We are a young company making a knee brace for the right leg that turns walking into electricity. People recovering from knee surgery will wear it over trousers all day. It powers the motion logger that their clinic gives them, so nobody has to charge or swap a battery. The first units go straight to users. We will open, inspect and change them between batches, with hand tools and without resetting anything inside.

The brace may slow the leg only as the knee straightens. Bending must stay free, and the wearer must be able to switch the harvesting off. It meets dust, lint and sweat, but is not worn in rain. The logger takes a 3.5 x 1.35 mm DC plug.

The first size fits legs that measure, over trousers, 460 mm round just above the knee, 520 mm at mid-thigh and 420 mm at the calf.

We have a small prototype workshop with machine tools and printers. Outside suppliers do casting, moulding, sheet metal, gears, heat treatment, plating, textiles, foam and electronics.

| Need | Target or limit |
|---|---|
| Volume | 20 a year |
| Knee travel between firm stops | 0 to 120° |
| Torque held at either stop | 20 N m |
| Cuffs clear of each other | to at least 90° of bend |
| Resistance to straightening | 2 N m at most; 3.5 N m in any fault |
| Output while walking, one stride a second | 5 V, 0.1 A, steady |
| Peak charging power in a swing | 5 W |
| Mass | 700 g at most |
| Size at the knee | 55 mm out from the leg, 110 mm front to back |
| Reach above or below the knee axis | 300 mm at most |
| Adjustment for thigh length | at least 40 mm |
| Push on the outer face, without harm | 100 N |

**Design reasoning**

## What a stride offers

I take 5 rad/s for the knee as it straightens in walking, and 7 rad/s at peak. Late in the swing the leg's own muscles brake it, so that is where I take energy.

A useful swing is about 60°, or 1.05 rad. At 1.3 N m it gives 1.3 × 1.05 = 1.4 J before electrical losses. The logger needs 0.5 J a stride, so a little over a third must reach it.

The stops set the structural load: 20 N m against 2 N m of braking. They must bypass the gears.

## Where the generator sits, and how fast it turns

At 5 rad/s the knee turns at 48 rpm. A flat 25 mm brushless outrunner of 400 rpm per volt would give 0.12 V there, so it needs gearing.

| Choice | Taken | Rejected, and why |
|---|---|---|
| Generator's place | Down the shin, 73.7 mm from the knee | On the knee axis: clutch and guides 15.2 + generator 14 + last gear pair 3 + two bearings 10 + bars and pad 15 = 57 mm, before roof and sensor. The limit is 55 |
| Gearing | Three spur stages, 90:1 | Two stages of 9.5:1: the first wheel would be 9.5 × 16 × 0.8 = 122 mm across; the limit is 110 |
| Free bending | Roller clutch at the knee | Rectifying both directions: it brakes bending |
| Housing | Sintered nylon | Milled aluminium of the same walls: about 76 g becomes 200 g, and the brace passes 700 g |
| Stops | Pins between the brace bars | Stops in the train: 20 N m on a clutch rated 3.1 N m |

## The train from knee to rotor

The input shaft is fixed to the thigh bar, and the shin housing carries the gears round it. The stages are 72:16 at module 0.8, then 70:14 and 56:14 at module 0.5. Their centres are 35.2, 21 and 17.5 mm apart.

- **Generator:** 5 rad/s × 90 = 4,300 rpm, or 10.7 V. The board limits its current to 0.6 A, which is 14.3 N mm at the rotor and 14.3 × 90 = 1.3 N m at the knee. With losses I expect 1.5 to 2 N m.
- **First mesh:** 2 N m / 28.8 mm = 69 N. The wheel is 7075 aluminium and its pinion hardened steel.
- **Last mesh:** 14.3 N mm / 3.5 mm = 4 N, light enough for an acetal wheel. A jammed generator raises it to 2.9 / 22.5 / 0.014 = 9 N before the overload slips, or about 9 / (3 × 0.5 × 0.4) = 15 MPa at the tooth's root; acetal yields at about 65 MPa.
- **Overload:** a tolerance ring inside the input wheel, between its steel hub and its toothed rim, slips at 2.2 to 2.9 N m. It should slip before the clutch does. Under the second wheel, it would be bypassed by a jam in the first gear pair, which could make the wearer fall.
- **Second wheel:** it is pressed onto its 7 mm seat and has to pass on 2.9 / 4.5 = 0.64 N m. An interference of 0.02 mm presses with about 80 MPa; at a friction of 0.12 that holds 0.12 × 80 × π × 7 × 4 × 3.5 = 3,000 N mm, or 3 N m.
- **Bearings:** two 688 ball bearings carry the housing on the 8 mm shaft. The clutch can't take side load, so a bronze ring at each end carries the tooth force. The countershafts run in 3 mm sintered bushes.

The generator's plate has two dowels and a reamed pilot, so the last mesh needs no setting after a repair.

## Stops that bypass the gears

Two 6 mm pins stand opposite each other in the shin bar, on a 22.5 mm radius. They run in arc slots in the thigh bar. At 20 N m each takes 20 / 0.045 = 444 N.

The thigh bar is weakest between the slots' ends, where 16.4 mm is left. If that neck carries everything, the stress is 20,000 / (3 × 16.4² / 6) = 149 MPa. Aluminium 6061-T6 yields at about 240 MPa.

## A push on the outer face

The magnetic angle sensor sits under the hub lid, 0.8 mm beyond the shaft's end. If the hub is pushed in, its bearing lands on the input wheel's guide ring after 0.4 mm, plus 0.1 mm of end play. That leaves 0.3 mm to the sensor's board.

Over the generator, a rib in the cover lands on the generator plate after 0.1 mm. The roof is then still 0.9 mm above the bell.

## Holding the leg

Foam cuffs 6 mm thick spread the load, and hook-and-loop straps close them. The thigh slider moves 50 mm on its bar and is clamped by two M4 screws.

The calf cuff is cut down 65 mm behind the knee, which leaves 79 mm of height there. With two thirds of that as the lever, 2 N m presses with 2 / 0.053 = 38 N.

## Pieces, materials and processes

At 20 a year nothing repays a mould or die.

| Pieces | Material | Process, and what it asks |
|---|---|---|
| Base, cover | PA12 | Sintered with 1.5 mm walls; seams and seats are then milled, so gear centres don't depend on the print |
| Thigh slider, shin saddle | PA12 | Sintered |
| Thigh bar, shin bar | 6061-T6 | Laser-cut from 3 mm sheet, anodised; the thigh bar's square is broached, the shin bar's pin holes are reamed |
| Generator plate | 5052-H32 | Laser-cut, holes reamed |
| Hub flange, lid | 6061-T6 | Turned, drilled; the lid's pocket is milled |
| Input shaft | 100Cr6 | Turned, square milled, hardened under the rollers, ground |
| Countershafts | 16MnCr5 | Turned and hobbed with their pinions, case-hardened, journals and the second wheel's seat ground |
| Input wheel's hub | 16MnCr5 | Turned, case-hardened, ground in the clutch's bore and under the tolerance ring |
| Input and second wheels | 7075-T6 | Turned, openings milled, hobbed |
| Third wheel | Acetal | Turned, hobbed |
| Generator pinion, magnet cup | Brass C360 | Turned; pinion hobbed |
| Guide rings | Phosphor bronze | Turned |
| Hinge disc | Acetal | Cut from sheet |
| Cuffs, flap, knee pad | Foam | Cut flat; cuffs wrapped warm over a form |
| Straps, tapes, tabs | Fabric | Laser-cut, edges sealed |
| Circuit boards | FR4 | Etched, reflowed |

I buy the generator, clutch, tolerance ring, bearings, bushes, pins, magnet, supercapacitor, switch, connectors and edge binding.

## Electricity without a cable across the knee

All wiring stays on the shin. Three phase leads run from the generator to the board. A three-core lead runs from the angle sensor through two hooks in the cover, with a loop of slack so that the cover can lie open beside the base. The output lead leaves through a grommet in the seam and ends in the logger's 3.5 x 1.35 mm DC plug.

A diode bridge keeps stored charge from driving the leg. A 2.5 F supercapacitor carries the 5 V output between strides. The slide switch turns off a transistor straight behind the bridge, which disconnects the generator from everything else.

## Building it and opening it again

1. Inserts, bushes, dowels and the inner bearing go into the base, then the shin bar with its pins.
2. The input shaft comes through the inner bearing from the leg's side and takes its circlip. The input wheel's rim is pressed over the tolerance ring on its hub and kept there by a circlip. This wheel, the second countershaft, generator and first countershaft drop in from the open side.
3. The board follows. The cover, with hub and sensor already on it, is plugged in and closed with eight M2 screws.
4. The thigh bar goes onto the shaft's keyed square, one way only. Pad, cuffs and straps come last.

For service, the two shin straps and eight screws come off and the cover lifts away whole. The magnet needs no alignment, so the knee may stand at any angle.

## Check against the brief

The model still lacks two changes that this table requires before release: the earlier start of braking, and saddle screws set further apart.

| Target | Verdict |
|---|---|
| 20 a year | Met: no moulds or dies |
| 0 to 120° | Met at the hinge |
| 20 N m at the stops | The thigh bar holds by calculation. The pins' seats, the slider, the shin saddle with its two screws, and the calf cuff, which would press with about 380 N: to be tested. The saddle must change first: its screws stand 30 mm apart, so each takes 20 / 0.03 = 667 N, or 667 / (4 × 4) = 42 MPa on the nylon round its insert. Tilting adds to that, and sintered PA12 breaks at about 48 MPa |
| Cuffs clear to 90° | Met: about 105°; beyond that the foam squeezes |
| 2 N m, 3.5 N m in a fault | Braking estimated at 1.5 to 2: to be tested on each unit. That leaves out the rotor's inertia, at the knee about 0.01 kg × (0.01 m)² × 90² = 0.008 kg m², which resists as the leg speeds up, even when switched off. Its torque has to be worked out and added, above all with the earlier braking. Fault limit met by calculation: a jam in any gear pair or in the generator slips the tolerance ring inside the input wheel at 2.9 at most, which leaves 3.5 - 2.9 = 0.6 N m for friction at the knee |
| Free bending, switch | Clutch overruns and switch disconnects; clutch drag to be tested |
| 5 V, 0.1 A steady | Missed narrowly: I expect 0.09 A without a break, 0.1 A with short pauses. Before release, the controller must start braking earlier in each swing, to deliver 0.1 / 0.09 = 1.11 times the energy; how much earlier has to be measured, as has whether the leg's own muscles brake by then, and the wearer will feel the braking for longer |
| 5 W peak | 10.7 V × 0.6 A = 6.4 W before electrical losses: to be tested |
| 700 g | Budget 588 g (unit 208, brace 380). My piece estimates add up to nearer 635 g; both lie under the limit, but 65 g is too little to trust on estimates, so this isn't shown until a unit is weighed |
| 55 x 110 mm at the knee | Met: 47 mm from pad to screw heads, 95 mm over the pad's binding |
| 300 mm reach | Met: 245 mm below, about 257 mm above at full adjustment |
| 40 mm adjustment | Met: 50 mm |
| 100 N push | Load paths provided: to be tested |
| Leg sizes | Met: cuff insides run from 464 to 523 mm and from 415 to 430 mm |
| Dust, lint, sweat | Lapped seam and shielded bearings but no gasket, and the switch slot is open: to be tested |

The tightest margin is the overload chain: braking up to 2 N m, slip from about 2.2 to 2.9, clutch at 3.1. Every tolerance ring therefore has its slip torque measured before delivery.

design.py (build123d, millimetres) builds the pieces and their assembly, and ends with product, the parts list, where each made piece names the folder of its shop programs. Its other words: bodies: what moves as one, the first standing still; joins: how the copies of a body hold; joints: a tree, each at 0 in the pose drawn; holds_by: the pair that keeps a setting, or hand, or load; stops: copies that meet at the end of a range; couples: gears, screws, belts and cables; cables: drawn only; order: each copy with the way it comes from, and how far; show: about six seconds of the product at work; stands: false if it is held, hung or bolted down; mounted: what a wall, door or bench holds; yearly: how many are made in a year; spec: the ratings, loads, sizes and flows of such a product; drives: what moves each axis. Part 1 of 2:

FILE: design.py
"""Knee energy harvester on an orthopaedic brace, for the right leg.

The input shaft stands still with the thigh bar. As the knee straightens, a roller clutch locks the input wheel to
it, and the shin housing carries three spur stages (90:1) round that wheel to a flat brushless generator.

Each link's frame has its origin on the knee axis, x forward, y up the link and z outward from the leg."""
import functools
import math

from build123d import *


SHIN_LEAN, THIGH_LEAN = 8, 15
FLEXION = 120  # from the straight leg

# Housing
HEAD_R, HEAD_EDGE = 38, 1
ARM_L, NECK_HALF, TIP_HALF = 245, 37, 19
FACE_Z, TIP_Z, SLOPE_Y = 27, 19, -100  # the face falls from SLOPE_Y to the tip
BEVEL_W, BEVEL_H = 6, 7
WALL, SEAM_Z = 1.5, 9
LIP_T, LIP_H, PRINT_PLAY = 0.9, 1.5, 0.25  # lap of the seam
RIB_T, RIB_Z, RIB_YS = 1, 5, (-175, -205)
SCREW_INSET, BOSS_D = 3.2, 6
BEVEL_SCREWS = ((-34, 16), (-155, 12), (-236, 8))  # y, length
NOTCH_R, NOTCH_ANGLE, NOTCH_W, NOTCH_SCREW = 35, 40, 4.4, 6
DOWEL_Y, DOWEL_D, DOWEL_L, DOWEL_Z, DOWEL_PLAY = -60, 2.5, 8, 4, 0.05
PIN_TIGHT, BEARING_TIGHT, NYLON_TIGHT = 0.03, 0.01, 0.06  # seats are this much under size: pins, a bearing in metal, bearings in nylon
CLEAR = {1.6: 1.8, 2: 2.4, 3: 3.4, 4: 4.5}  # clearance holes
INSERT_L = {2: 4, 3: 4, 4: 6}  # heat-set inserts, d + 1 across
SHORT_INSERT_L = 3

# Hub
HUB_D, HUB_T, HUB_TOP = 38, 2, 27.5
HUB_PILOT_D, HUB_PILOT_Z, HUB_LIP_D = 26, 21.5, 14
HUB_BOSS_Z = 21.2
HUB_SCREW_R, HUB_SCREWS = 16, 6
LID_D, LID_H, LID_Z, LID_EDGE = 26, 3.1, 27.2, 0.4
LID_SCREW_R, LID_SCREWS, LID_SCREW_ANGLE = 11, 4, 30
SENSOR_D, SENSOR_T, SENSOR_LUG_W, SENSOR_ANGLE, SENSOR_PLAY = 18, 0.8, 3.5, -15, 0.1  # the angle sensor's board
SENSOR_ROOM_D, SENSOR_POCKET_H = 16, 2.3  # room for its parts and solder joints
SENSOR_PIN_R, SENSOR_PIN_HOLE = 0.75, 0.5  # three holes for the lead's cores
LEAD_HOLE_D, LEAD_HOLE_R, SENSOR_CORE_D = 3, 10.3, 0.55  # the lead is three twisted cores
SLEEVE_Z, SLEEVE_BORE = 21, 2.5  # it reaches up to the board, round the solder joints
LEAD_CLIPS, LEAD_CLIP_Z = ((23, -30), (20, -62)), 19
LEAD_LOOP_AT, LEAD_LOOP_R = (8, -108), 10  # slack to lift the cover and reach the plug

# Input shaft and what sits on it
SHAFT_D, BEARING_D, BEARING_W = 8, 16, 5  # ISO 15 bearing 688, on an h6 shaft
BEARING_SHOULDER_D, SHOULDER_T, BEARING_BOSS_D = 14.8, 1, 20
COLLAR_D, THRUST_D, COLLAR_STEP = 12, 10.5, 0.6
SQUARE, SQUARE_R, SQUARE_HOLE_R, SQUARE_L, SQUARE_PLAY = 8, 1, 0.8, 2.8, 0.04
SQUARE_KEY = 1.7  # one corner is cut off, so that the thigh bar fits one way only
CLUTCH_D, CLUTCH_L, CLUTCH_Z, CLUTCH_BORE = 12, 12, 7.5, 11.985  # drawn-cup roller clutch HF0812 in an N6 bore, in steel
GUIDE_L, GUIDE_NOSE, GUIDE_BORE = 1.6, 0.4, 8.06  # the clutch bears no side load: a bronze ring at each end does
CLIP_T, GROOVE_D, GROOVE_W, GROOVE_Z = 0.8, 7.6, 0.9, 4.95  # DIN 471 8 x 0.8, against the inner bearing
SHAFT_END_Z, MAGNET_D, MAGNET_L = 26.4, 4, 2  # a pushed hub lands on the input wheel's guide rings, not on the sensor's board
CUP_D, CUP_L, GLUE_PLAY = 6, 3, 0.05  # a brass cup keeps the magnet's poles off the steel
END_SCREW, END_THREAD_L, END_HOLE_L = 4, 8, 10
LEAD_IN = 0.3

# Gear train: module, wheel teeth, pinion teeth, wheel underside, wheel width
STAGES = ((0.8, 72, 16, 9.3, 6), (0.5, 70, 14, 16.3, 4), (0.5, 56, 14, 5.6, 3))
SHIFT, BACKLASH = 0.3, 0.04  # pinions shifted out, wheels in; each tooth thinned
PINION_SPANS = ((9.3, 16.3), (15.8, 20.8), (5.1, 9.1))  # each pinion's underside and top
WHEEL_HUB_D, WHEEL_FLANGE_D, WHEEL_FLANGE_T = 16, 20, 1  # the input wheel's hub
WHEEL_CLIP_T, WHEEL_GROOVE_D, WHEEL_GROOVE_W = 1, 15.2, 1.1  # DIN 471 16 x 1, keeps the wheel on its hub
WINDOWS, WINDOW_R0, WINDOW_R1, WINDOW_CORNER, SPOKE_W = 5, 11, 25, 2.5, 3
BUSH_BORE, BUSH_D, BUSH_L, BUSH_ZS, BUSH_BOSS_D = 3, 6, 4, (1, 21.6), 8.6  # ISO 2795
JOURNAL_D, END_PLAY, JOURNAL_L, SHOULDER_D = 2.97, 0.2, 3.7, 5
SEAT_D, SEAT_TIGHT, NECK_D = 5, 0.08, 5.8  # the third wheel's knurled seat
SLIP_BORE, SLIP_TIGHT, SLIP_STRIP, SLIP_WAVES = 17, 0.04, 0.2, 12  # tolerance ring between the input wheel and its hub
SECOND_SEAT_D, SECOND_BORE = 7, 6.98  # the second wheel is pressed on
WHEEL_HOLES, WHEEL_HOLE_D, WHEEL_HOLE_R = 6, 8, 10.5  # lighten the second wheel
BUSH_PROUD = 0.3  # the cover's bushes stand out of their bosses

# Generator
GEN_D, GEN_L, GEN_FOOT, GEN_SHAFT_D, GEN_PILOT_D, GEN_SCREW_R = 25, 14, 3, 3, 9, 8
GEN_SCREW_ANGLES, GEN_LEAD_ANGLE = (0, 180, 270), -40
PLATE_T, PLATE_HALF, PLATE_W, PLATE_SCREW_X = 1.5, 24, 23, 19
PLATE_DOWEL_AT, PLATE_PLAY = (18, -5.5), 0.02  # two dowels and the reamed pilot fix the last mesh
GEN_PINION_BORE = 2.98
SHROUD_GAP, SHROUD_T, SHROUD_LEG_ANGLE, SHROUD_LIFT = 1.2, 2, 48, 0.1  # carries a push on the cover past the bell, into the plate
GEN_RPM_PER_VOLT, GEN_LIMIT_A = 400, 0.6  # the board's current limit

# Board: its x runs from the rear wall, y along that wall
BOARD_W, BOARD_L, BOARD_T, BOARD_Y, BOARD_Z, BOARD_GAP, BOARD_INSET = 30, 56, 1.6, -123, 4, 3, 4
PIN_PITCH, PIN_HOLE, SOCKET_X = 2, 0.75, 23.5  # JST PH, side entry
SOCKET_BACK, SOCKET_MOUTH, SOCKET_H, SOCKET_PLUG_L = 1.35, 6.25, 4.8, 6.85
SOCKETS = {"generator": (3, 16), "sensor": (4, 5.5), "output": (2, -4)}  # ways, y
SWITCH_AT, SWITCH_LEG, SWITCH_TRAVEL, SWITCH_MID = (2.2, -12), 4.1, 2, 2.2
SWITCH_PIN_HOLE, SWITCH_LEG_HOLE, SWITCH_LEVER_L = 0.9, 1.5, 7
STORE_W, STORE_L, STORE_T, STORE_Y, STORE_BED_YS = 21, 23, 10.5, -30, (-35, -46)  # the supercapacitor lies past the board's end
STORE_PITCH, STORE_PIN_Y, STORE_PIN_D, STORE_PIN_HOLE = 10.5, -25.5, 0.6, 0.9
GROMMET_Y, GROMMET_HOLE, GROMMET_D, GROMMET_F = -123, 5, 8, 1.5
LEAD_D, PLUG_AT, PLUG_SWING = 2.2, (35, -134, 6), 6
PLUG_D, PLUG_L, BARREL_D, BARREL_L = 6, 26, 3.5, 12  # DC plug 3.5 x 1.35

# Brace bars
BAR_T, BAR_W, BAR_HEAD_R, BAR_FILLET, BAR_GAP = 3, 26, 30, 8, 1
THIGH_BAR_L, SHIN_BAR_L, SHIN_BAR_BORE = 190, 212, 13
BAR_SLOT_W, SHIN_BAR_SLOTS = 12, ((-94, -119), (-168, -203))  # for lightness
STOP_R, STOP_ANGLES, STOP_SLOT_W = 22.5, (60, 240), 6.6  # two opposite pins take 20 N m as a couple, past the bearings
STOP_D, STOP_L, STOP_BOSS_D = 6, 12, 12  # ISO 8734; their tails locate the base
BASE_SCREWS = ((-21, 0), (21, 0), (0, -84))
SINK_D, SINK_BOSS_D, SINK_BOSS_Z = 6.8, 7, 5.2  # ISO 10642 M3
DISC_D, DISC_T = 30, 0.8

# Thigh slider and shin saddle
SLIDER_Y0, SLIDER_Y1, SLIDER_TOP, SLIDER_HALF, RIDGE_HALF, RIDGE_R = 64, 214, 4, 20, 12, 4
LOOP_HALF, LOOP_BAR, LOOP_T, LOOP_WAIST, LOOP_R = 31, 4.5, 4, 24, 6
GROOVE_X, FACE_GROOVE, SIGHT_HOLE_D, SIGHT_HOLE_Y, CROSS_GROOVE_Y = 10.5, 1, 3, 122, 143
SLIDER_ROOF, SLIDER_SCREW_YS, SLIDER_RIB_Y, CHANNEL_W = 2.5, (80, 105), 144, 26.7
SLIDER_TRAVEL = (-10, 40)  # along the bar, to suit the thigh's length
SADDLE_HALF, SADDLE_T, SADDLE_Y0, SADDLE_Y1 = 15, 1.5, -92, -221
SADDLE_BLOCK, SADDLE_SCREW_YS = (-119, -167), (-128, -158)

# Cuffs and straps. A cuff's two halves fan out from an apex; its edges lie at two distances from there.
CUFF_R, CUFF_T, CUFF_Z, CUFF_OPENING, CUFF_GAP = 70, 6, -80, 62, 1
THIGH_APEX, THIGH_TILT, THIGH_SPREAD, THIGH_EDGES = (19, -82), 6, 12, (148, 288)
CALF_APEX, CALF_SPREAD, CALF_EDGES = (2, -345), 3, (121, 265)
FLAP_ANGLE, FLAP_W, FLAP_EDGES, FLAP_CORNER = 42, 58, (160, 265), 42
SCALLOP_DEPTH = 65  # of the calf cuff, behind the knee
PIPING_D, END_PIPING_ANGLES, CORNER_PIPING = 6, (56, 52, 38), ((21, 149), (31, 149.5), (40, 153.5))  # azimuth, distance
STRAP_T, STRAP_W, WIDE_STRAP_W, TAPE_T = 2, 38, 45, 1
THIGH_STRAP_AT, REAR_STRAP_END, FRONT_STRAP_END = (157, 250), 28, 46  # the bar-tacked seam of the two, behind the slider's middle
TAPE_RISE, TAPE_END_ANGLE = 9, 175  # the hook tapes close the thigh straps, from the cuff's opening to this azimuth
SHIN_STRAP_YS, SHIN_TAPE_Y, SHIN_TAPE_W, CALF_STRAP_AT = (-71, -170), -67, 40, 121
CALF_LAP_FROM, CALF_LAP_RISE, CALF_LAP_BEND = 24, 20, 10  # the calf strap laps itself from this azimuth to its tab
STITCH_ZS, STITCH_W, STITCH_DEPTH = (16, 19), 0.8, 0.3  # two rows across the shin tape
TAB_W, TAB_FOOT, TAB_L, TAB_ANGLE, CALF_TAB_AT = 25, 12, 24, 65, 112
PAD_R, PAD_T, PAD_HOLE_D = 42, 8, 14

# Worked out
POSE_BEND = THIGH_LEAN - SHIN_LEAN
KNEE_HEIGHT = ARM_L * math.cos(math.radians(SHIN_LEAN)) + TIP_HALF * math.sin(math.radians(SHIN_LEAN))  # above the housing's tip
TAPER = math.degrees(math.atan((NECK_HALF - TIP_HALF) / ARM_L))
CENTRES = [m * (wheel + pinion) / 2 for m, wheel, pinion, *_ in STAGES]
RATIO = math.prod(wheel / pinion for _, wheel, pinion, *_ in STAGES)
ROTOR_TORQUE = GEN_LIMIT_A * 60000 / (2 * math.pi * GEN_RPM_PER_VOLT)  # N mm
AXES_Y = [-sum(CENTRES[: k + 1]) for k in range(3)]  # two countershafts and the generator
THIGH_BAR_Z = -2 * BAR_T - BAR_GAP
SHAFT_SHOULDER_Z = THIGH_BAR_Z + BAR_T
SHAFT_START_Z = SHAFT_SHOULDER_Z - SQUARE_L
HUB_SEAT_Z = HUB_TOP - HUB_T
BASE_SEAT_D, BUSH_SEAT_D = BEARING_D - NYLON_TIGHT, BUSH_D - NYLON_TIGHT
WHEEL_HUB_Z, WHEEL_HUB_L = CLUTCH_Z - GUIDE_L + GUIDE_NOSE, CLUTCH_L + 2 * (GUIDE_L - GUIDE_NOSE)
WHEEL_Z, WHEEL_TOP_Z = STAGES[0][3], STAGES[0][3] + STAGES[0][4]
GEN_Z = SEAM_Z + PLATE_T
JOURNAL_ZS = (BUSH_ZS[0] + BUSH_L + END_PLAY, BUSH_ZS[1] - END_PLAY)
SKIN_Z = CUFF_Z + CUFF_R  # the cuffs' outer side
UP = (Align.CENTER, Align.CENTER, Align.MIN)
DOWN = (Align.CENTER, Align.CENTER, Align.MAX)


def polar(r, angle):
    return r * math.cos(math.radians(angle)), r * math.sin(math.radians(angle))


def half(y):
    return NECK_HALF + (NECK_HALF - TIP_HALF) * y / ARM_L


def face_z(y):
    return FACE_Z + (FACE_Z - TIP_Z) * min(y - SLOPE_Y, 0) / (ARM_L + SLOPE_Y)


def link(lean):
    x, z = polar(1, lean)
    return Plane((0, 0, KNEE_HEIGHT), x_dir=(x, 0, z), z_dir=(0, -1, 0)).location


SHIN, THIGH = link(SHIN_LEAN), link(THIGH_LEAN)
NOTCH_ANGLES = (90 - NOTCH_ANGLE, 90 + NOTCH_ANGLE)
SHELL_SCREWS = [(*polar(NOTCH_R, a), NOTCH_SCREW) for a in NOTCH_ANGLES]
SHELL_SCREWS += [(side * (half(y) - SCREW_INSET), y, length) for y, length in BEVEL_SCREWS for side in (-1, 1)]
DOWELS = [(side * (half(DOWEL_Y) - SCREW_INSET), DOWEL_Y) for side in (-1, 1)]
HUB_HOLES = [polar(HUB_SCREW_R, k * 360 / HUB_SCREWS) for k in range(HUB_SCREWS)]
LID_HOLES = [polar(LID_SCREW_R, LID_SCREW_ANGLE + k * 360 / LID_SCREWS) for k in range(LID_SCREWS)]
GEN_HOLES = [polar(GEN_SCREW_R, a) for a in GEN_SCREW_ANGLES]
PLATE_HOLES = [(-PLATE_SCREW_X, 0), (PLATE_SCREW_X, 0)]
PLATE_DOWELS = [(side * PLATE_DOWEL_AT[0], PLATE_DOWEL_AT[1]) for side in (-1, 1)]
BASE_DOWELS = DOWELS + [(x, AXES_Y[2] + y) for x, y in PLATE_DOWELS]
WHEEL_HOLE_PLACES = [polar(WHEEL_HOLE_R, k * 360 / WHEEL_HOLES) for k in range(WHEEL_HOLES)]
SENSOR_PINS = [(LEAD_HOLE_R + x, y) for x, y in (polar(SENSOR_PIN_R, 60 + 120 * k) for k in range(3))]
STORE_PINS = [((BOARD_W + side * STORE_PITCH) / 2, STORE_PIN_Y) for side in (-1, 1)]
BOARD_HOLES = [(x, side * (BOARD_L / 2 - BOARD_INSET)) for x in (BOARD_INSET, BOARD_W - BOARD_INSET) for side in (-1, 1)]
STOPS = [polar(STOP_R, a) for a in STOP_ANGLES]
BOARD = Pos(-half(BOARD_Y), BOARD_Y, BOARD_Z) * Rot(0, 0, TAPER) * Pos(BOARD_GAP, 0)
SWITCH = BOARD * Pos(*SWITCH_AT, BOARD_T) * Rot(0, 0, -90)
SOCKET = {name: BOARD * Pos(SOCKET_X, y, BOARD_T) for name, (_, y) in SOCKETS.items()}
GROMMET = Pos(half(GROMMET_Y), GROMMET_Y, SEAM_Z) * Rot(0, 0, -TAPER) * Rot(0, 90, 0)
PLUG = Pos(*PLUG_AT) * Rot(0, 0, PLUG_SWING) * Rot(90, 0, 0)
GENERATOR = Pos(0, AXES_Y[2], GEN_Z)
THIGH_CUFF = Pos(*THIGH_APEX, CUFF_Z) * Rot(0, 0, THIGH_TILT)
CALF_CUFF = Pos(*CALF_APEX, CUFF_Z) * Rot(0, 0, -CALF_SPREAD)
FLIP = Rot(180, 0, 0)


def crossing(level):
    """Where a thigh strap's middle crosses the slider's: its y on the thigh, and how far that lies ahead of the cuff's front axis."""
    run, tilt = THIGH_STRAP_AT[level] + STRAP_W / 2, math.radians(THIGH_TILT)
    ahead = (run * math.sin(tilt) - THIGH_APEX[0]) / math.cos(tilt)
    return THIGH_APEX[1] + run * math.cos(tilt) + ahead * math.sin(tilt), ahead


def seat_z(length):
    """Where the head of a shell screw of this length bears."""
    return SEAM_Z + length - INSERT_L[2]


def across(y):
    """The plane across a link at y, with the link's x and z as its axes; it extrudes down the link."""
    return Plane.XZ.offset(-y)


def rounds(places, d, z0, z1):
    """Cylinders along z, for bosses and holes."""
    return [Solid.make_cylinder(d / 2, z1 - z0, Plane((x, y, z0))) for x, y, *_ in places]


def mouths(places, d, z, way=1):
    """Lead-in chamfers for holes that open at z, upward (1) or downward (-1)."""
    return [Solid.make_cone(d / 2, d / 2 + LEAD_IN, LEAD_IN, Plane((x, y, z - way * LEAD_IN), z_dir=(0, 0, way))) for x, y, *_ in places]


def turned(profile):
    """A solid of revolution about z from (diameter, z) corners."""
    with BuildPart() as part:
        with BuildSketch(Plane.XZ):
            with BuildLine():
                Polyline([(d / 2, z) for d, z in profile], close=True)
            make_face()
        revolve(axis=Axis.Z)
    return part.part


# ---------------------------------------------------------------- housing


def plan(inset):
    """The housing's outline, seen along the knee axis."""
    with BuildSketch() as outline:
        Circle(HEAD_R - inset)
        tip = inset - ARM_L
        Polygon((inset - NECK_HALF, 0), (inset - half(tip), tip), (half(tip) - inset, tip), (NECK_HALF - inset, 0), align=None)
    return outline.sketch


@functools.cache
def skin(inset):
    """The housing as one solid; with the wall as inset, the room in it."""
    slope = math.atan2(BEVEL_H, BEVEL_W)
    ease = inset * math.tan(slope / 2), inset * math.tan(math.pi / 4 - slope / 2)
    with BuildPart() as body:
        with Locations((0, 0, inset)):
            Cylinder(HEAD_R - inset, FACE_Z - 2 * inset, align=UP)
        chamfer(body.edges().sort_by(Axis.Z)[-1], HEAD_EDGE)
        for y in (0, SLOPE_Y, inset - ARM_L):
            side = [(half(y) - inset, inset), (half(y) - inset, face_z(y) - BEVEL_H - ease[1]), (half(y) - BEVEL_W - ease[0], face_z(y) - inset)]
            with BuildSketch(across(y)):
                Polygon(*side, *[(-x, z) for x, z in reversed(side)], align=None)
        loft(ruled=True)
    return body.part


def wall_bosses(z0, z1):
    """Columns in the wall for the shell screws and the dowels."""
    with BuildPart() as bosses:
        add(rounds(SHELL_SCREWS[2:] + DOWELS, BOSS_D, z0, z1))
        with BuildSketch(Plane.XY.offset(z0)):
            with Locations(*[Location(polar(NOTCH_R + NOTCH_W / 2, a), a) for a in NOTCH_ANGLES]):
                SlotCenterToCenter(NOTCH_W, NOTCH_W + 2 * LIP_T + 0.6)
        extrude(amount=z1 - z0)
        add(skin(WALL / 2), mode=Mode.INTERSECT)
    return bosses.part


def make_base():
    countershafts = [(0, y) for y in AXES_Y[:2]]
    plate = [(x, AXES_Y[2]) for x, _ in PLATE_HOLES]
    board = [tuple((BOARD * Pos(x, y)).position) for x, y in BOARD_HOLES]
    bush_top = BUSH_ZS[0] + BUSH_L
    with BuildPart() as lip:  # laps inside the cover
        extrude(plan(WALL + PRINT_PLAY).moved(Pos(0, 0, SEAM_Z)), amount=LIP_H)
        extrude(plan(WALL / 2).moved(Pos(0, 0, SEAM_Z)), amount=-LIP_T)
        extrude(plan(WALL + PRINT_PLAY + LIP_T), amount=FACE_Z, mode=Mode.SUBTRACT)
        add(rounds(SHELL_SCREWS[2:] + DOWELS, BOSS_D + 2 * PRINT_PLAY + 1, SEAM_Z, FACE_Z), mode=Mode.SUBTRACT)
        add(rounds(SHELL_SCREWS[:2], BOSS_D + 2 * PRINT_PLAY + 2, SEAM_Z, FACE_Z), mode=Mode.SUBTRACT)
        with Locations(GROMMET):
            Box(GROMMET_D + 1, GROMMET_D + 1, GROMMET_D, mode=Mode.SUBTRACT)
    with BuildPart() as base:
        extrude(plan(0), amount=SEAM_Z)
        extrude(plan(WALL).moved(Pos(0, 0, WALL)), amount=SEAM_Z, mode=Mode.SUBTRACT)
        add(lip.part)
        add(wall_bosses(WALL / 2, SEAM_Z))
        # bosses and ribs
        add(rounds([(0, 0)], BEARING_BOSS_D, 0, BEARING_W + SHOULDER_T))
        add(rounds(countershafts, BUSH_BOSS_D, 0, bush_top))
        add(rounds(BASE_SCREWS, SINK_BOSS_D, 0, SINK_BOSS_Z) + rounds(STOPS, STOP_BOSS_D, 0, SINK_BOSS_Z))
        add(rounds(plate + BASE_DOWELS[2:], BOSS_D, 0, SEAM_Z) + rounds(board, BOSS_D - 0.5, 0, BOARD_Z))
        with Locations(*[BOARD * Pos(BOARD_W / 2, y) for y in STORE_BED_YS]):
            Box(STORE_W - STORE_T / 2, 2 * RIB_T, BOARD_Z, align=DOWN)
        with BuildSketch():
            with Locations((0, AXES_Y[1] / 2)):
                Rectangle(RIB_T, -AXES_Y[1])
            for y in (*AXES_Y[:2], *RIB_YS):
                with Locations((0, y)):
                    Rectangle(2 * half(y) - WALL, RIB_T)
            with PolarLocations(HEAD_R / 2, 3, start_angle=0, angular_range=180, endpoint=True):
                Rectangle(HEAD_R - WALL, RIB_T)
        extrude(amount=RIB_Z - 1)
        # seats and holes
        add(rounds([(0, 0)], BASE_SEAT_D, 0, BEARING_W) + rounds([(0, 0)], BEARING_SHOULDER_D, BEARING_W, SEAM_Z), mode=Mode.SUBTRACT)
        add(rounds(countershafts, BUSH_SEAT_D, BUSH_ZS[0], bush_top), mode=Mode.SUBTRACT)
        add(rounds(SHELL_SCREWS + plate, 3, SEAM_Z - INSERT_L[2] - 1, SEAM_Z), mode=Mode.SUBTRACT)
        add(rounds(board, 3, BOARD_Z - SHORT_INSERT_L, BOARD_Z), mode=Mode.SUBTRACT)
        add(rounds(BASE_SCREWS, 4, 0, SINK_BOSS_Z) + rounds(STOPS, STOP_D, 0, SINK_BOSS_Z), mode=Mode.SUBTRACT)
        add(rounds(BASE_DOWELS, DOWEL_D - PIN_TIGHT, DOWEL_Z - 1, SEAM_Z), mode=Mode.SUBTRACT)
        add(mouths([(0, 0)], BASE_SEAT_D, 0, -1) + mouths(STOPS, STOP_D, 0, -1), mode=Mode.SUBTRACT)
        add(mouths(countershafts, BUSH_SEAT_D, bush_top) + mouths(BASE_DOWELS, DOWEL_D - PIN_TIGHT, SEAM_Z), mode=Mode.SUBTRACT)
        with Locations(GROMMET):  # the grommet is caught in the seam
            Cylinder(GROMMET_HOLE / 2, 4 * WALL, mode=Mode.SUBTRACT)
        with Locations(SWITCH * Pos(0, -BOARD_GAP - 1, SWITCH_MID - 1.25)):  # the switch lever's slot
            Box(2 * SWITCH_TRAVEL + 1, 2 * BOARD_GAP, SEAM_Z, align=UP, mode=Mode.SUBTRACT)
    return base.part


def shroud():
    """A rib round the generator's bell, with a leg on each side that ends just over the generator's plate."""
    inside, foot = GEN_D + 2 * SHROUD_GAP, GEN_Z + SHROUD_LIFT
    with BuildPart() as rib:
        with Locations((0, 0, foot)):
            add(ring(inside + 2 * SHROUD_T, inside, FACE_Z - WALL / 2 - foot))
        with BuildSketch():
            with PolarLocations(0, 2):
                Polygon((0, 0), polar(inside, SHROUD_LEG_ANGLE / 2), (0, inside), polar(inside, 180 - SHROUD_LEG_ANGLE / 2), align=None)
        extrude(amount=BUSH_ZS[1] + BUSH_PROUD, mode=Mode.SUBTRACT)
    return rib.part


def make_cover():
    countershafts = [(0, y) for y in AXES_Y[:2]]
    ceiling = FACE_Z - WALL
    with BuildPart() as cover:
        add(skin(0))
        add(skin(WALL), mode=Mode.SUBTRACT)
        split(bisect_by=Plane.XY.offset(SEAM_Z))
        add(wall_bosses(SEAM_Z, FACE_Z))
        # the hub's floor and the bosses
        add(rounds([(0, 0)], HUB_D + 2 * WALL + 0.5, HUB_SEAT_Z - WALL, FACE_Z))
        add(rounds(HUB_HOLES, BOSS_D - 0.5, HUB_BOSS_Z, ceiling) + rounds(countershafts, BUSH_BOSS_D, BUSH_ZS[1] + BUSH_PROUD, FACE_Z))
        with Locations((0, AXES_Y[2])):
            add(shroud())
        for x, y in LEAD_CLIPS:  # hooks for the sensor lead
            with BuildSketch(across(y)):
                with Locations((x, LEAD_CLIP_Z - 2)):
                    Rectangle(4, ceiling - LEAD_CLIP_Z + 2.5, align=(Align.CENTER, Align.MIN))
                with Locations((x, LEAD_CLIP_Z)):
                    Circle(1, mode=Mode.SUBTRACT)
                    Rectangle(3, 1, align=(Align.MIN, Align.CENTER), mode=Mode.SUBTRACT)
            extrude(amount=1.5, both=True)
        add(rounds([(0, 0)], HUB_D + 2 * PRINT_PLAY, HUB_SEAT_Z, FACE_Z) + rounds([(0, 0)], HUB_PILOT_D, SEAM_Z, HUB_SEAT_Z), mode=Mode.SUBTRACT)
        add(rounds(HUB_HOLES, 3, HUB_BOSS_Z, HUB_SEAT_Z) + rounds(countershafts, BUSH_SEAT_D, BUSH_ZS[1], BUSH_ZS[1] + BUSH_L), mode=Mode.SUBTRACT)
        add(rounds(DOWELS, DOWEL_D + DOWEL_PLAY, SEAM_Z, DOWEL_Z + DOWEL_L + 1.5), mode=Mode.SUBTRACT)
        add(mouths(countershafts, BUSH_SEAT_D, BUSH_ZS[1] + BUSH_PROUD, -1) + mouths(DOWELS, DOWEL_D + DOWEL_PLAY, SEAM_Z, -1), mode=Mode.SUBTRACT)
        add(rounds(SHELL_SCREWS, CLEAR[2], SEAM_Z, FACE_Z), mode=Mode.SUBTRACT)
        for screw in SHELL_SCREWS[2:]:  # counterbores in the bevels
            add(rounds([screw], NOTCH_W, seat_z(screw[2]), FACE_Z), mode=Mode.SUBTRACT)
        with BuildSketch(Plane.XY.offset(seat_z(NOTCH_SCREW))):  # screw notches in the head's rim
            with Locations(*[Location(polar(NOTCH_R + NOTCH_W / 2, a), a) for a in NOTCH_ANGLES]):
                SlotCenterToCenter(NOTCH_W, NOTCH_W)
        extrude(amount=FACE_Z, mode=Mode.SUBTRACT)
        with Locations(GROMMET):  # the grommet is caught in the seam
            Cylinder(GROMMET_HOLE / 2, 4 * WALL, mode=Mode.SUBTRACT)
    return cover.part


# ---------------------------------------------------------------- hub and input shaft


def hub_flange_profile():
    """The bearing's seat from its floor to its mouth, then pilot, rim, the recess for the lid, and the lip."""
    seat, floor = BEARING_D - BEARING_TIGHT, HUB_PILOT_Z + BEARING_W
    pilot, recess, c = HUB_PILOT_D - 0.03, LID_D + 0.2, LEAD_IN
    return [(HUB_LIP_D, floor), (seat, floor), (seat, HUB_PILOT_Z + c), (seat + 2 * c, HUB_PILOT_Z),
            (pilot - 2 * c, HUB_PILOT_Z), (pilot, HUB_PILOT_Z + c), (pilot, HUB_SEAT_Z), (HUB_D, HUB_SEAT_Z),
            (HUB_D, HUB_TOP - c), (HUB_D - 2 * c, HUB_TOP), (recess, HUB_TOP), (recess, LID_Z), (HUB_LIP_D, LID_Z)]


def make_hub_flange():
    with BuildPart() as flange:
        add(turned(hub_flange_profile()))
        add(rounds(HUB_HOLES, CLEAR[2], HUB_SEAT_Z, HUB_TOP) + rounds(LID_HOLES, 1.6, HUB_PILOT_Z, HUB_TOP), mode=Mode.SUBTRACT)
        add(rounds([polar(LEAD_HOLE_R, SENSOR_ANGLE)], LEAD_HOLE_D, HUB_PILOT_Z, HUB_TOP), mode=Mode.SUBTRACT)
    return flange.part


def sensor_outline(d, out=0):
    """A disc with the lug for the lead along +x."""
    with BuildSketch() as outline:
        Circle(d / 2 + out)
        with Locations((LEAD_HOLE_R / 2, 0)):
            SlotCenterToCenter(LEAD_HOLE_R, SENSOR_LUG_W + 2 * out)
        fillet(outline.vertices().filter_by(lambda v: abs(math.hypot(v.X, v.Y) - d / 2 - out) < 0.01 and v.X > 0 and abs(v.Y) > 1), 0.5)
    return outline.sketch


def sensor_pocket(d):
    return Rot(0, 0, SENSOR_ANGLE) * sensor_outline(d, SENSOR_PLAY)


def make_hub_lid():
    seat, room = sensor_pocket(SENSOR_D), sensor_pocket(SENSOR_ROOM_D)
    with BuildPart() as lid:
        Cylinder(LID_D / 2, LID_H, align=UP)
        chamfer(lid.edges().sort_by(Axis.Z)[-1], LID_EDGE)
        extrude(seat, amount=SENSOR_T, mode=Mode.SUBTRACT)  # its ledge holds the sensor's board down
        extrude(room, amount=SENSOR_POCKET_H, mode=Mode.SUBTRACT)
        add(rounds(LID_HOLES, CLEAR[1.6], 0, LID_H), mode=Mode.SUBTRACT)
    return lid.part


def make_angle_sensor():  # the board of a magnetic angle sensor, which touches nothing that turns
    outline = sensor_outline(SENSOR_D)
    with BuildPart() as board:
        extrude(outline, amount=SENSOR_T)
        add(rounds(SENSOR_PINS, SENSOR_PIN_HOLE, 0, SENSOR_T), mode=Mode.SUBTRACT)
    return board.part


def make_magnet_cup():
    d, bore, c = CUP_D - GLUE_PLAY, MAGNET_D + GLUE_PLAY, LEAD_IN
    return turned([(0, 0), (d, 0), (d, CUP_L), (bore + 2 * c, CUP_L), (bore, CUP_L - c), (bore, CUP_L - MAGNET_L), (0, CUP_L - MAGNET_L)])


def keyed_square(side, r):
    """The drive between the input shaft and the thigh bar."""
    h = side / 2
    with BuildSketch() as outline:
        RectangleRounded(side, side, r)
        Polygon((h - SQUARE_KEY, h), (h, h - SQUARE_KEY), (h, h), align=None, mode=Mode.SUBTRACT)
    return outline.sketch


def make_input_shaft():
    c, groove_top, cup_z = LEAD_IN, GROOVE_Z + GROOVE_W, SHAFT_END_Z - CUP_L
    drive = Pos(0, 0, SHAFT_START_Z) * keyed_square(SQUARE - SQUARE_PLAY, SQUARE_R)
    with BuildPart() as shaft:
        add(turned([(0, SHAFT_SHOULDER_Z), (COLLAR_D, SHAFT_SHOULDER_Z), (COLLAR_D, -COLLAR_STEP), (THRUST_D, -COLLAR_STEP), (THRUST_D, 0),
                    (GROOVE_D, 0), (GROOVE_D, GROOVE_W), (SHAFT_D, GROOVE_W), (SHAFT_D, GROOVE_Z), (GROOVE_D, GROOVE_Z), (GROOVE_D, groove_top),
                    (SHAFT_D, groove_top), (SHAFT_D, SHAFT_END_Z - c), (SHAFT_D - 2 * c, SHAFT_END_Z), (CUP_D + 2 * c, SHAFT_END_Z),
                    (CUP_D, SHAFT_END_Z - c), (CUP_D, cup_z), (0, cup_z)]))
        extrude(drive, amount=SQUARE_L)
        add(rounds([(0, 0)], END_SCREW, SHAFT_START_Z, SHAFT_START_Z + END_THREAD_L), mode=Mode.SUBTRACT)
        add(rounds([(0, 0)], END_SCREW - 0.7, SHAFT_START_Z, SHAFT_START_Z + END_HOLE_L), mode=Mode.SUBTRACT)
    return shaft.part


def ring(outside, bore, length):
    with BuildPart() as part:
        Cylinder(outside / 2, length, align=UP)
        Cylinder(bore / 2, length, align=UP, mode=Mode.SUBTRACT)
    return part.part


def guide_ring_profile():
    """From the nose, which takes the wheel's end thrust, to the chamfered end against the clutch."""
    return [(THRUST_D, GUIDE_L), (THRUST_D, GUIDE_L - GUIDE_NOSE), (CLUTCH_D, GUIDE_L - GUIDE_NOSE), (CLUTCH_D, LEAD_IN / 2), (CLUTCH_D - LEAD_IN, 0)]


def make_guide_ring():
    return turned([(GUIDE_BORE, GUIDE_L), *guide_ring_profile(), (GUIDE_BORE, 0)])


def make_hinge_disc():  # keeps the two bars from rubbing
    return ring(DISC_D, COLLAR_D + 0.4, DISC_T)


# ---------------------------------------------------------------- gears


def toothed(module, teeth, shift):
    """An involute outline at 20 degrees, with a tooth on +x."""
    pitch, pressure = module * teeth / 2, math.radians(20)
    base, tip, root = pitch * math.cos(pressure), pitch + module * (1 + shift), pitch - module * (1.25 - shift)
    involute = lambda a: math.tan(a) - a
    thick = (math.pi * module / 2 + 2 * shift * module * math.tan(pressure) - BACKLASH) / (2 * pitch)
    width = lambda r: math.degrees(thick + involute(pressure) - involute(math.acos(min(base / r, 1))))
    radii = [root + (tip - root) * k / 4 for k in range(5)]
    edges = []
    for k in range(teeth):
        a, step = k * 360 / teeth, 360 / teeth
        edges += [Edge.make_spline([Vector(*polar(r, a - width(r))) for r in radii]),
                  Edge.make_three_point_arc(polar(tip, a - width(tip)), polar(tip, a), polar(tip, a + width(tip))),
                  Edge.make_spline([Vector(*polar(r, a + width(r))) for r in reversed(radii)]),
                  Edge.make_three_point_arc(polar(root, a + width(root)), polar(root, a + step / 2), polar(root, a + step - width(root)))]
    return Face(Wire(edges))


def wheel_teeth(stage):
    module, teeth, _, z, width = STAGES[stage]
    return Solid.extrude(toothed(module, teeth, -SHIFT).moved(Pos(0, 0, z)), (0, 0, width))


def pinion_teeth(stage):
    (module, _, teeth, *_), (z0, z1) = STAGES[stage], PINION_SPANS[stage]
    return Solid.extrude(toothed(module, teeth, SHIFT).moved(Pos(0, 0, z0)), (0, 0, z1 - z0))


def window():
    """One of the input wheel's windows, centred on +x."""
    with BuildSketch() as sketch:
        Circle(WINDOW_R1)
        Circle(WINDOW_R0, mode=Mode.SUBTRACT)
        with Locations((SPOKE_W / 2 / math.sin(math.pi / WINDOWS), 0)):
            Polygon((0, 0), polar(2 * WINDOW_R1, -180 / WINDOWS), polar(2 * WINDOW_R1, 180 / WINDOWS), align=None, mode=Mode.INTERSECT)
        fillet(sketch.vertices(), WINDOW_CORNER)
    return sketch.sketch


def make_wheel_hub():  # it holds the clutch, and the tolerance ring slips on its outside
    bottom, top, groove, c = WHEEL_HUB_Z, WHEEL_HUB_Z + WHEEL_HUB_L, WHEEL_TOP_Z - 0.05, LEAD_IN
    return turned([(CLUTCH_BORE + 2 * c, bottom), (WHEEL_HUB_D, bottom), (WHEEL_HUB_D, WHEEL_Z - WHEEL_FLANGE_T),
                   (WHEEL_FLANGE_D, WHEEL_Z - WHEEL_FLANGE_T), (WHEEL_FLANGE_D, WHEEL_Z), (WHEEL_HUB_D, WHEEL_Z), (WHEEL_HUB_D, groove),
                   (WHEEL_GROOVE_D, groove), (WHEEL_GROOVE_D, groove + WHEEL_GROOVE_W), (WHEEL_HUB_D, groove + WHEEL_GROOVE_W),
                   (WHEEL_HUB_D, top - c), (WHEEL_HUB_D - 2 * c, top), (CLUTCH_BORE, top), (CLUTCH_BORE, bottom + c)])


def make_input_wheel():  # the toothed rim, which sits on the tolerance ring
    opening = window()
    with BuildPart() as wheel:
        add(wheel_teeth(0))
        add(rounds([(0, 0)], SLIP_BORE, WHEEL_Z, WHEEL_TOP_Z) + mouths([(0, 0)], SLIP_BORE, WHEEL_Z, -1), mode=Mode.SUBTRACT)
        with BuildSketch():
            with PolarLocations(0, WINDOWS):
                add(opening)
        extrude(amount=WHEEL_TOP_Z, mode=Mode.SUBTRACT)
    return wheel.part


def bored(teeth, d, z0, z1):
    with BuildPart() as gear:
        add(teeth)
        add(rounds([(0, 0)], d, z0, z1) + mouths([(0, 0)], d, z1), mode=Mode.SUBTRACT)
    return gear.part


def make_second_wheel():
    *_, z, width = STAGES[1]
    with BuildPart() as wheel:
        add(bored(wheel_teeth(1), SECOND_BORE, z, z + width))
        add(rounds(WHEEL_HOLE_PLACES, WHEEL_HOLE_D, z, z + width), mode=Mode.SUBTRACT)
    return wheel.part


def make_third_wheel():
    *_, z, width = STAGES[2]
    return bored(wheel_teeth(2), SEAT_D, z, z + width)


def make_generator_pinion():
    return bored(pinion_teeth(2), GEN_PINION_BORE, *PINION_SPANS[2])


def countershaft_profile(stage):
    """Diameters between two journals: thrust shoulders, the pinion's core and the seat for the next wheel, as turned."""
    (low, high), z1, c = JOURNAL_ZS, PINION_SPANS[stage][1], LEAD_IN
    *_, wheel_z, wheel_w = STAGES[stage + 1]
    seat, top = SEAT_D + SEAT_TIGHT, wheel_z + wheel_w
    start, end = low - JOURNAL_L, high + JOURNAL_L
    if stage == 0:
        middle = [(SHOULDER_D, low), (SHOULDER_D, z1), (SECOND_SEAT_D, z1), (SECOND_SEAT_D, high - c), (SECOND_SEAT_D - 2 * c, high)]
    else:
        middle = [(seat - 2 * c, low), (seat, low + c), (seat, top), (NECK_D, top), (NECK_D, z1), (SHOULDER_D, z1), (SHOULDER_D, high)]
    return [(0, start), (JOURNAL_D - 2 * c, start), (JOURNAL_D, start + c), (JOURNAL_D, low), *middle,
            (JOURNAL_D, high), (JOURNAL_D, end - c), (JOURNAL_D - 2 * c, end), (0, end)]


def make_first_countershaft():
    with BuildPart() as shaft:
        add(turned(countershaft_profile(0)))
        add(pinion_teeth(0))
    return shaft.part


def make_second_countershaft():
    with BuildPart() as shaft:
        add(turned(countershaft_profile(1)))
        add(pinion_teeth(1))
    return shaft.part


def make_generator_plate():
    with BuildPart() as plate:
        with BuildSketch():
            SlotOverall(2 * PLATE_HALF, PLATE_W)
            Circle((GEN_PILOT_D + PLATE_PLAY) / 2, mode=Mode.SUBTRACT)
            with Locations(*GEN_HOLES, *PLATE_HOLES):
                Circle(CLEAR[2] / 2, mode=Mode.SUBTRACT)
            with Locations(*PLATE_DOWELS):
                Circle((DOWEL_D + PLATE_PLAY) / 2, mode=Mode.SUBTRACT)
        extrude(amount=PLATE_T)
        add(mouths([(0, 0)], GEN_PILOT_D + PLATE_PLAY, PLATE_T), mode=Mode.SUBTRACT)
    return plate.part


def socket_pins(ways):
    return [(k - (ways - 1) / 2) * PIN_PITCH for k in range(ways)]


def make_board():
    x, y = SWITCH_AT
    with BuildPart() as board:
        with BuildSketch():
            with Locations((BOARD_W / 2, 0)):
                Rectangle(BOARD_W, BOARD_L)
        extrude(amount=BOARD_T)
        add(rounds(BOARD_HOLES, 2.2, 0, BOARD_T), mode=Mode.SUBTRACT)
        add(rounds([(SOCKET_X, at + pin) for ways, at in SOCKETS.values() for pin in socket_pins(ways)], PIN_HOLE, 0, BOARD_T), mode=Mode.SUBTRACT)
        add(rounds([(x, y + pin) for pin in socket_pins(3)], SWITCH_PIN_HOLE, 0, BOARD_T), mode=Mode.SUBTRACT)
        add(rounds([(x, y - SWITCH_LEG), (x, y + SWITCH_LEG)], SWITCH_LEG_HOLE, 0, BOARD_T), mode=Mode.SUBTRACT)
        add(rounds(STORE_PINS, STORE_PIN_HOLE, 0, BOARD_T), mode=Mode.SUBTRACT)
    return board.part


# ---------------------------------------------------------------- brace


def bar_outline(length):
    """A round head and a bar of this length along y."""
    with BuildSketch() as outline:
        Circle(BAR_HEAD_R)
        with Locations((0, length / 2)):
            RectangleRounded(BAR_W, abs(length), BAR_FILLET / 2)
        fillet(outline.vertices().filter_by(lambda v: abs(abs(v.X) - BAR_W / 2) < 0.01 and abs(v.Y) < BAR_HEAD_R), BAR_FILLET)
    return outline.sketch


def make_thigh_bar():
    outline, slack = bar_outline(THIGH_BAR_L), math.degrees((STOP_SLOT_W - STOP_D) / 2 / STOP_R)
    drive, low, high = keyed_square(SQUARE, SQUARE_HOLE_R), SLIDER_SCREW_YS[0] + SLIDER_TRAVEL[0], SLIDER_SCREW_YS[1] + SLIDER_TRAVEL[1]
    with BuildPart() as bar:
        with BuildSketch():
            add(outline)
            add(drive, mode=Mode.SUBTRACT)
            for angle in STOP_ANGLES:  # the slots' ends are the knee's two stops
                with BuildLine(mode=Mode.PRIVATE) as travel:
                    CenterArc((0, 0), STOP_R, angle - FLEXION + slack, FLEXION - 2 * slack)
                SlotArc(travel.line.edge(), STOP_SLOT_W, mode=Mode.SUBTRACT)
            with Locations((0, (low + high) / 2)):  # the slider's two clamp screws run from end to end of this slot
                SlotOverall(high - low + 4, CLEAR[4], rotation=90, mode=Mode.SUBTRACT)
        extrude(amount=BAR_T)
    return bar.part


def make_shin_bar():
    outline = bar_outline(-SHIN_BAR_L)
    with BuildPart() as bar:
        with BuildSketch():
            add(outline)
            for y0, y1 in SHIN_BAR_SLOTS:
                with Locations((0, (y0 + y1) / 2)):
                    SlotOverall(y0 - y1, BAR_SLOT_W, rotation=90, mode=Mode.SUBTRACT)
        extrude(amount=BAR_T)
        add(rounds([(0, 0)], SHIN_BAR_BORE, 0, BAR_T) + rounds(STOPS, STOP_D - PIN_TIGHT, 0, BAR_T), mode=Mode.SUBTRACT)
        with Locations(*[Pos(x, y) * FLIP for x, y in BASE_SCREWS], *[Pos(0, y, BAR_T) for y in SADDLE_SCREW_YS]):
            CounterSinkHole(CLEAR[3] / 2, SINK_D / 2, counter_sink_angle=90)
    return bar.part


def make_thigh_slider():  # it slides on the bar, and two screws clamp it from the leg's side
    length, middle, slot = SLIDER_Y1 - SLIDER_Y0, (SLIDER_Y0 + SLIDER_Y1) / 2, STRAP_W + 7
    straps = [crossing(level)[0] for level in (0, 1)]
    with BuildPart() as slider:
        with BuildSketch(Plane.XY.offset(-LOOP_T / 2)) as loops:
            with Locations((0, middle)):
                Rectangle(2 * LOOP_WAIST, length - 2 * LOOP_R)
            for y0, y1 in ((SLIDER_Y0, CROSS_GROOVE_Y), (straps[1] - slot / 2 - LOOP_R, SLIDER_Y1)):
                with Locations((0, (y0 + y1) / 2)):
                    RectangleRounded(2 * LOOP_HALF, y1 - y0, LOOP_R)
            with Locations(*[(0, y) for y in straps]):
                RectangleRounded(2 * (LOOP_HALF - LOOP_BAR), slot, 1, mode=Mode.SUBTRACT)
        extrude(amount=LOOP_T)
        fillet(slider.edges().filter_by(Plane.XY), 1)
        with BuildSketch(across(SLIDER_Y1)) as section:
            shoulder = RIDGE_HALF + RIDGE_R * math.tan(math.radians(27.5))
            side = [(SLIDER_HALF, SKIN_Z - RIDGE_R), (SLIDER_HALF, SLIDER_TOP - (SLIDER_HALF - shoulder) * math.tan(math.radians(55))), (shoulder, SLIDER_TOP)]
            Polygon(*side, *[(-x, z) for x, z in reversed(side)], align=None)
            fillet(section.vertices().group_by(Axis.Y)[-1], RIDGE_R)
            with Locations((0, SHAFT_SHOULDER_Z)):  # channel for the bar
                Rectangle(CHANNEL_W, BAR_W, align=(Align.CENTER, Align.MAX), mode=Mode.SUBTRACT)
        extrude(amount=length)
        with BuildSketch(Plane(THIGH_CUFF * across(0).location)):  # the underside follows the cuff
            Circle(CUFF_R)
            Rectangle(CUFF_R, 2 * CUFF_R, align=(Align.MAX, Align.CENTER))
        extrude(amount=-THIGH_EDGES[1] - STRAP_W, mode=Mode.SUBTRACT)
        with Locations((0, middle, SHAFT_SHOULDER_Z)):  # hollow under the roof
            Box(CHANNEL_W, length - 2 * LOOP_T, SLIDER_TOP - SLIDER_ROOF - SHAFT_SHOULDER_Z, align=UP, mode=Mode.SUBTRACT)
        screws = [(0, y) for y in SLIDER_SCREW_YS]
        add(rounds(screws, 10, SHAFT_SHOULDER_Z, SLIDER_TOP))
        with Locations((0, SLIDER_RIB_Y, SHAFT_SHOULDER_Z)):
            Box(CHANNEL_W + 1, LOOP_T, SLIDER_TOP - SHAFT_SHOULDER_Z - 1, align=UP)
        add(rounds(screws, 5, SHAFT_SHOULDER_Z, SHAFT_SHOULDER_Z + INSERT_L[4] + 0.5), mode=Mode.SUBTRACT)
        add(rounds([(0, SIGHT_HOLE_Y)], SIGHT_HOLE_D, 0, SLIDER_TOP), mode=Mode.SUBTRACT)
        with BuildSketch(Plane.XY.offset(SLIDER_TOP)):
            with Locations((-GROOVE_X, middle), (GROOVE_X, middle)):
                Rectangle(FACE_GROOVE, length)
            with Locations((0, CROSS_GROOVE_Y)):
                Rectangle(GROOVE_X + RIDGE_R, FACE_GROOVE)
        extrude(amount=-0.8, mode=Mode.SUBTRACT)
    return slider.part


def make_shin_saddle():  # its tongue beds into the foam under the calf strap
    with BuildPart() as saddle:
        for y0, y1 in (SADDLE_Y0, SADDLE_Y1), SADDLE_BLOCK:
            with BuildSketch(across(y0)):
                with Locations((0, -BAR_T)):
                    Rectangle(2 * SADDLE_HALF, SADDLE_HALF, align=(Align.CENTER, Align.MAX))
                with Locations((CALF_APEX[0], CUFF_Z)):
                    Circle(CUFF_R - SADDLE_T, mode=Mode.SUBTRACT)
                    if y0 == SADDLE_Y0:
                        Circle(CUFF_R, mode=Mode.INTERSECT)
            extrude(amount=y0 - y1)
        add(rounds([(0, y) for y in SADDLE_SCREW_YS], 4, -BAR_T - INSERT_L[3] - 1, -BAR_T), mode=Mode.SUBTRACT)
        with Locations((0, sum(SADDLE_SCREW_YS) / 2, -BAR_T)):
            Box(2 * SADDLE_HALF - 6, SADDLE_SCREW_YS[0] - SADDLE_SCREW_YS[1] - 10, -BAR_T - SKIN_Z - 0.5, align=DOWN, mode=Mode.SUBTRACT)
    return saddle.part


# ---------------------------------------------------------------- cuffs and straps


def azimuth(r, angle):
    """x and z at this angle round the leg, from its outer side toward the front."""
    return polar(r, 90 - angle)


def sector(outside, thickness, edges, start, end):
    """A sheet round the y axis, between two azimuths."""
    (near, far), (x, z) = edges, azimuth(1, start)
    with BuildPart() as sheet:
        with BuildSketch(Plane((0, 0, 0), x_dir=(x, 0, z), z_dir=(-z, 0, x))):
            with Locations((outside - thickness, near)):
                Rectangle(thickness, far - near, align=Align.MIN)
        revolve(axis=Axis.Y, revolution_arc=end - start)
    return sheet.part


def gore(z, thickness, edges, start, end):
    """A flat wedge of sheet with its middle at z, which fans out from the origin between two angles."""
    near, far = edges
    with BuildPart() as wedge:
        with BuildSketch(Plane.YZ.rotated((0, 0, start))):
            with Locations(((near + far) / 2, z)):
                Rectangle(far - near, thickness)
        revolve(axis=Axis.Z, revolution_arc=end - start)
    return wedge.part


def wrap(outside, thickness, edges, spread, start=CUFF_OPENING + CUFF_GAP, end=CUFF_OPENING, short=0, rear=None):
    """A sheet round the leg: two half rounds that fan out from the origin, and a gore on each side.
    It runs from the azimuth start round the rear to end; with no end, it stops in the outer gore, short of the front half by this angle."""
    middle = outside - thickness / 2
    with BuildPart() as sheet:
        add(sector(outside, thickness, edges, start, 180))
        add(gore(-middle, thickness, edges, 0, spread))
        with Locations(Rot(0, 0, spread)):
            add(rear or sector(outside, thickness, edges, 180, 360))
        add(gore(middle, thickness, edges, short, spread))
        if end:
            add(sector(outside, thickness, edges, 0, end))
    return sheet.part


def make_thigh_cuff():
    return wrap(CUFF_R, CUFF_T, THIGH_EDGES, THIGH_SPREAD)


def scallop(out=0):
    """The top edge of the calf cuff's rear half, laid flat: a hollow between two shoulders, all of one radius."""
    reach, top = math.pi * (CUFF_R - CUFF_T / 2) / 2, CALF_EDGES[1]
    slope = 2 * math.atan(SCALLOP_DEPTH / reach)
    turns = [Vector(side * (reach / 2 - out * math.sin(slope)), top - SCALLOP_DEPTH / 2 + out * math.cos(slope)) for side in (-1, 1)]
    edges, at, heading = [], Vector(-reach, top + out), Vector(1, 0)
    for end in (*turns, Vector(reach, top + out)):
        edges.append(Edge.make_tangent_arc(at, heading, end))
        at, heading = end, edges[-1] % 1
    return edges


def scallop_rim(r, out=0):
    """That edge round the leg at radius r, from the inner side to the outer."""
    (shoulder, hollow, last), points = scallop(out), []
    for u, v, _ in [*(shoulder @ (k / 6) for k in range(6)), *(hollow @ (k / 12) for k in range(12)), *(last @ (k / 6) for k in range(7))]:
        x, z = azimuth(r, 270 + math.degrees(u / (CUFF_R - CUFF_T / 2)))
        points.append(Vector(x, v, z))
    return Edge.make_spline(points, tangents=[Vector(-1, 0, 0), Vector(1, 0, 0)], scale=False)


def make_calf_cuff():
    near, far = CALF_EDGES
    with BuildPart() as rear:
        add(sector(CUFF_R, CUFF_T, (near, far + 1), 180, 360))
        rim = Face.make_surface_from_curves(scallop_rim(CUFF_R - CUFF_T - 1), scallop_rim(CUFF_R + 1))
        add(Solid.extrude(rim, (0, 2 * SCALLOP_DEPTH, 0)), mode=Mode.SUBTRACT)
    return wrap(CUFF_R, CUFF_T, CALF_EDGES, CALF_SPREAD, rear=rear.part)

def make_calf_strap():
    """Once round the cuff, and on over its own start as far as the tab."""
    with BuildPart() as band:
        add(wrap(CUFF_R + STRAP_T, STRAP_T, (CALF_STRAP_AT, CALF_STRAP_AT + STRAP_W), CALF_SPREAD, start=CALF_LAP_FROM, end=None))
        with Locations((0, CALF_STRAP_AT + STRAP_W)):
            add(strap(*STRAPS["calf lap"]))
    return band.part


def on_flap(r, u, v):
    """A point of the flap at radius r: u round the leg from its seam, on the middle of the foam, and v along the leg."""
    x, z = azimuth(r, FLAP_ANGLE + math.degrees(u / (CUFF_R + CUFF_T / 2)))
    return Vector(x, v, z)


def flap_rim(r, out=0):
    """The flap's free edge: along its top, round its corner and down its front."""
    (low, high), corner = FLAP_EDGES, FLAP_CORNER + out
    u, v = FLAP_W - FLAP_CORNER, high - FLAP_CORNER
    bow = [on_flap(r, u + du, v + dv) for du, dv in (polar(corner, 90 - 10 * k) for k in range(10))]
    top = Edge.make_three_point_arc(on_flap(r, 0, high + out), on_flap(r, u / 2, high + out), bow[0])
    return [top, Edge.make_spline(bow, tangents=[top.tangent_at(1), Vector(0, -1, 0)]), Edge.make_line(bow[-1], on_flap(r, FLAP_W + out, low))]


def make_calf_flap():  # bonded along its rear edge; its free end closes the cuff by hook and loop
    low, high = FLAP_EDGES
    with BuildPart() as flap:
        with BuildSketch(Plane(on_flap(0, 0, 0), x_dir=on_flap(1, 0, 0), z_dir=on_flap(1, 0, 0).cross(Vector(0, 1, 0)))):
            with Locations((CUFF_R, low)):
                Rectangle(CUFF_T, high - low, align=Align.MIN)
        revolve(axis=Axis.Y, revolution_arc=math.degrees(FLAP_W / (CUFF_R + CUFF_T / 2)))
        corner = Face.make_surface_from_curves(flap_rim(CUFF_R - 1, 0.01)[1], flap_rim(CUFF_R + CUFF_T + 1, 0.01)[1])
        add(Solid.extrude(corner, (0, FLAP_CORNER, 0)), mode=Mode.SUBTRACT)
    return flap.part


def piping(edges):
    path = Wire(edges)
    with BuildPart() as cord:
        with BuildSketch(Plane(path @ 0, z_dir=path % 0)):
            Circle(PIPING_D / 2)
        sweep(path=path)
    return cord.part


def cuff_piping(distance, spread, rear=None):
    """Binding along a cuff's edge, at this distance from its apex."""
    r = CUFF_R - CUFF_T / 2
    at = lambda angle, turn: Vector(azimuth(r, angle)[0], distance, azimuth(r, angle)[1]).rotate(Axis.Z, turn)
    stops = [(CUFF_OPENING + CUFF_GAP, 0), (180, 0), (180, spread), (360, spread), (360, 0), (360 + CUFF_OPENING, 0)]
    edges = [Edge.make_three_point_arc(at(a, s), at((a + b) / 2, (s + t) / 2), at(b, t)) for (a, s), (b, t) in zip(stops, stops[1:])]
    if rear:
        edges[2] = rear.rotate(Axis.Z, spread)
    return piping(edges)


def make_thigh_lower_piping():
    return cuff_piping(THIGH_EDGES[0] - PIPING_D / 2 + 0.5, THIGH_SPREAD)


def make_thigh_upper_piping():
    return cuff_piping(THIGH_EDGES[1] + PIPING_D / 2 - 0.5, THIGH_SPREAD)


def make_thigh_end_piping():
    """Binding of the thigh cuff's rounded end, between the two straps."""
    low, high = THIGH_STRAP_AT[0] + STRAP_W + TAPE_RISE + 0.5, THIGH_STRAP_AT[1] - PIPING_D / 2
    places = [azimuth(CUFF_R + PIPING_D / 2 - 0.5, angle) for angle in END_PIPING_ANGLES]
    return piping([Edge.make_three_point_arc(*[(x, low + (high - low) * k / 2, z) for k, (x, z) in enumerate(places)])])


def make_thigh_corner_piping():
    """Binding of that end's lower corner, which turns up under the lower strap."""
    places = [(*azimuth(CUFF_R + PIPING_D / 2 - 0.5, angle), y) for angle, y in CORNER_PIPING]
    return piping([Edge.make_three_point_arc(*[(x, y, z) for x, z, y in places])])


def make_calf_lower_piping():
    return cuff_piping(CALF_EDGES[0] - PIPING_D / 2 + 0.5, CALF_SPREAD)


def make_calf_upper_piping():
    out = PIPING_D / 2 - 0.5
    return cuff_piping(CALF_EDGES[1] + out, CALF_SPREAD, scallop_rim(CUFF_R - CUFF_T / 2, out))


def make_flap_piping():
    return piping(flap_rim(CUFF_R + CUFF_T / 2, PIPING_D / 2 - 0.5))


def make_knee_pad():
    return ring(2 * PAD_R, PAD_HOLE_D, PAD_T)


def make_pad_piping():
    with BuildPart() as cord:
        Torus(PAD_R + PIPING_D / 2 - 0.5, PIPING_D / 2)
    return cord.part


def belt(pulleys, out=0):
    """The edges of a strap's middle line, from a point clockwise round circles (x, z, r) to a point; r < 0 bends it the other way."""
    runs = []
    for (x0, z0, r0), (x1, z1, r1) in zip(pulleys, pulleys[1:]):
        angle = math.atan2(z1 - z0, x1 - x0) + math.acos((r0 - r1) / math.hypot(x1 - x0, z1 - z0))
        normal = Vector(math.cos(angle), math.sin(angle))
        runs.append((Vector(x0, z0) + normal * (r0 + out), Vector(x1, z1) + normal * (r1 + out)))
    edges = [Edge.make_line(*runs[0])]
    for (a, b), (c, d) in zip(runs, runs[1:]):
        edges += [Edge.make_tangent_arc(b, b - a, c), Edge.make_line(c, d)]
    return edges


def strap(pulleys, thickness, width):
    """A strap that follows a belt line; it reaches from y = 0 down to -width."""
    outer, inner = belt(pulleys, thickness / 2), belt(pulleys, -thickness / 2)
    section = Face(Wire([*outer, Edge.make_line(outer[-1] @ 1, inner[-1] @ 1), *inner, Edge.make_line(inner[0] @ 0, outer[0] @ 0)]))
    with BuildPart() as band:
        extrude(across(0) * section, amount=width, dir=(0, -1, 0))
    return band.part


def leaving(pulley, angle, run):
    """The point that lies this far along the tangent which leaves a pulley at this azimuth."""
    (x, z, r), (dx, dz) = pulley, azimuth(1, angle)
    return x + r * dx + run * dz, z + r * dz - run * dx, 0


def round_housing(y, out):
    """Pulleys at the housing's four corners at y, for a strap whose middle lies this far off: rear top, front top, front foot, rear foot."""
    x, foot = half(y) - BEVEL_W, half(y) - BAR_T
    return [(-x, face_z(y) - BEVEL_W, BEVEL_W + out), (x, face_z(y) - BEVEL_W, BEVEL_W + out), (foot, 0, BAR_T + out), (-foot - STRAP_T - 0.2, 0, BAR_T + out)]
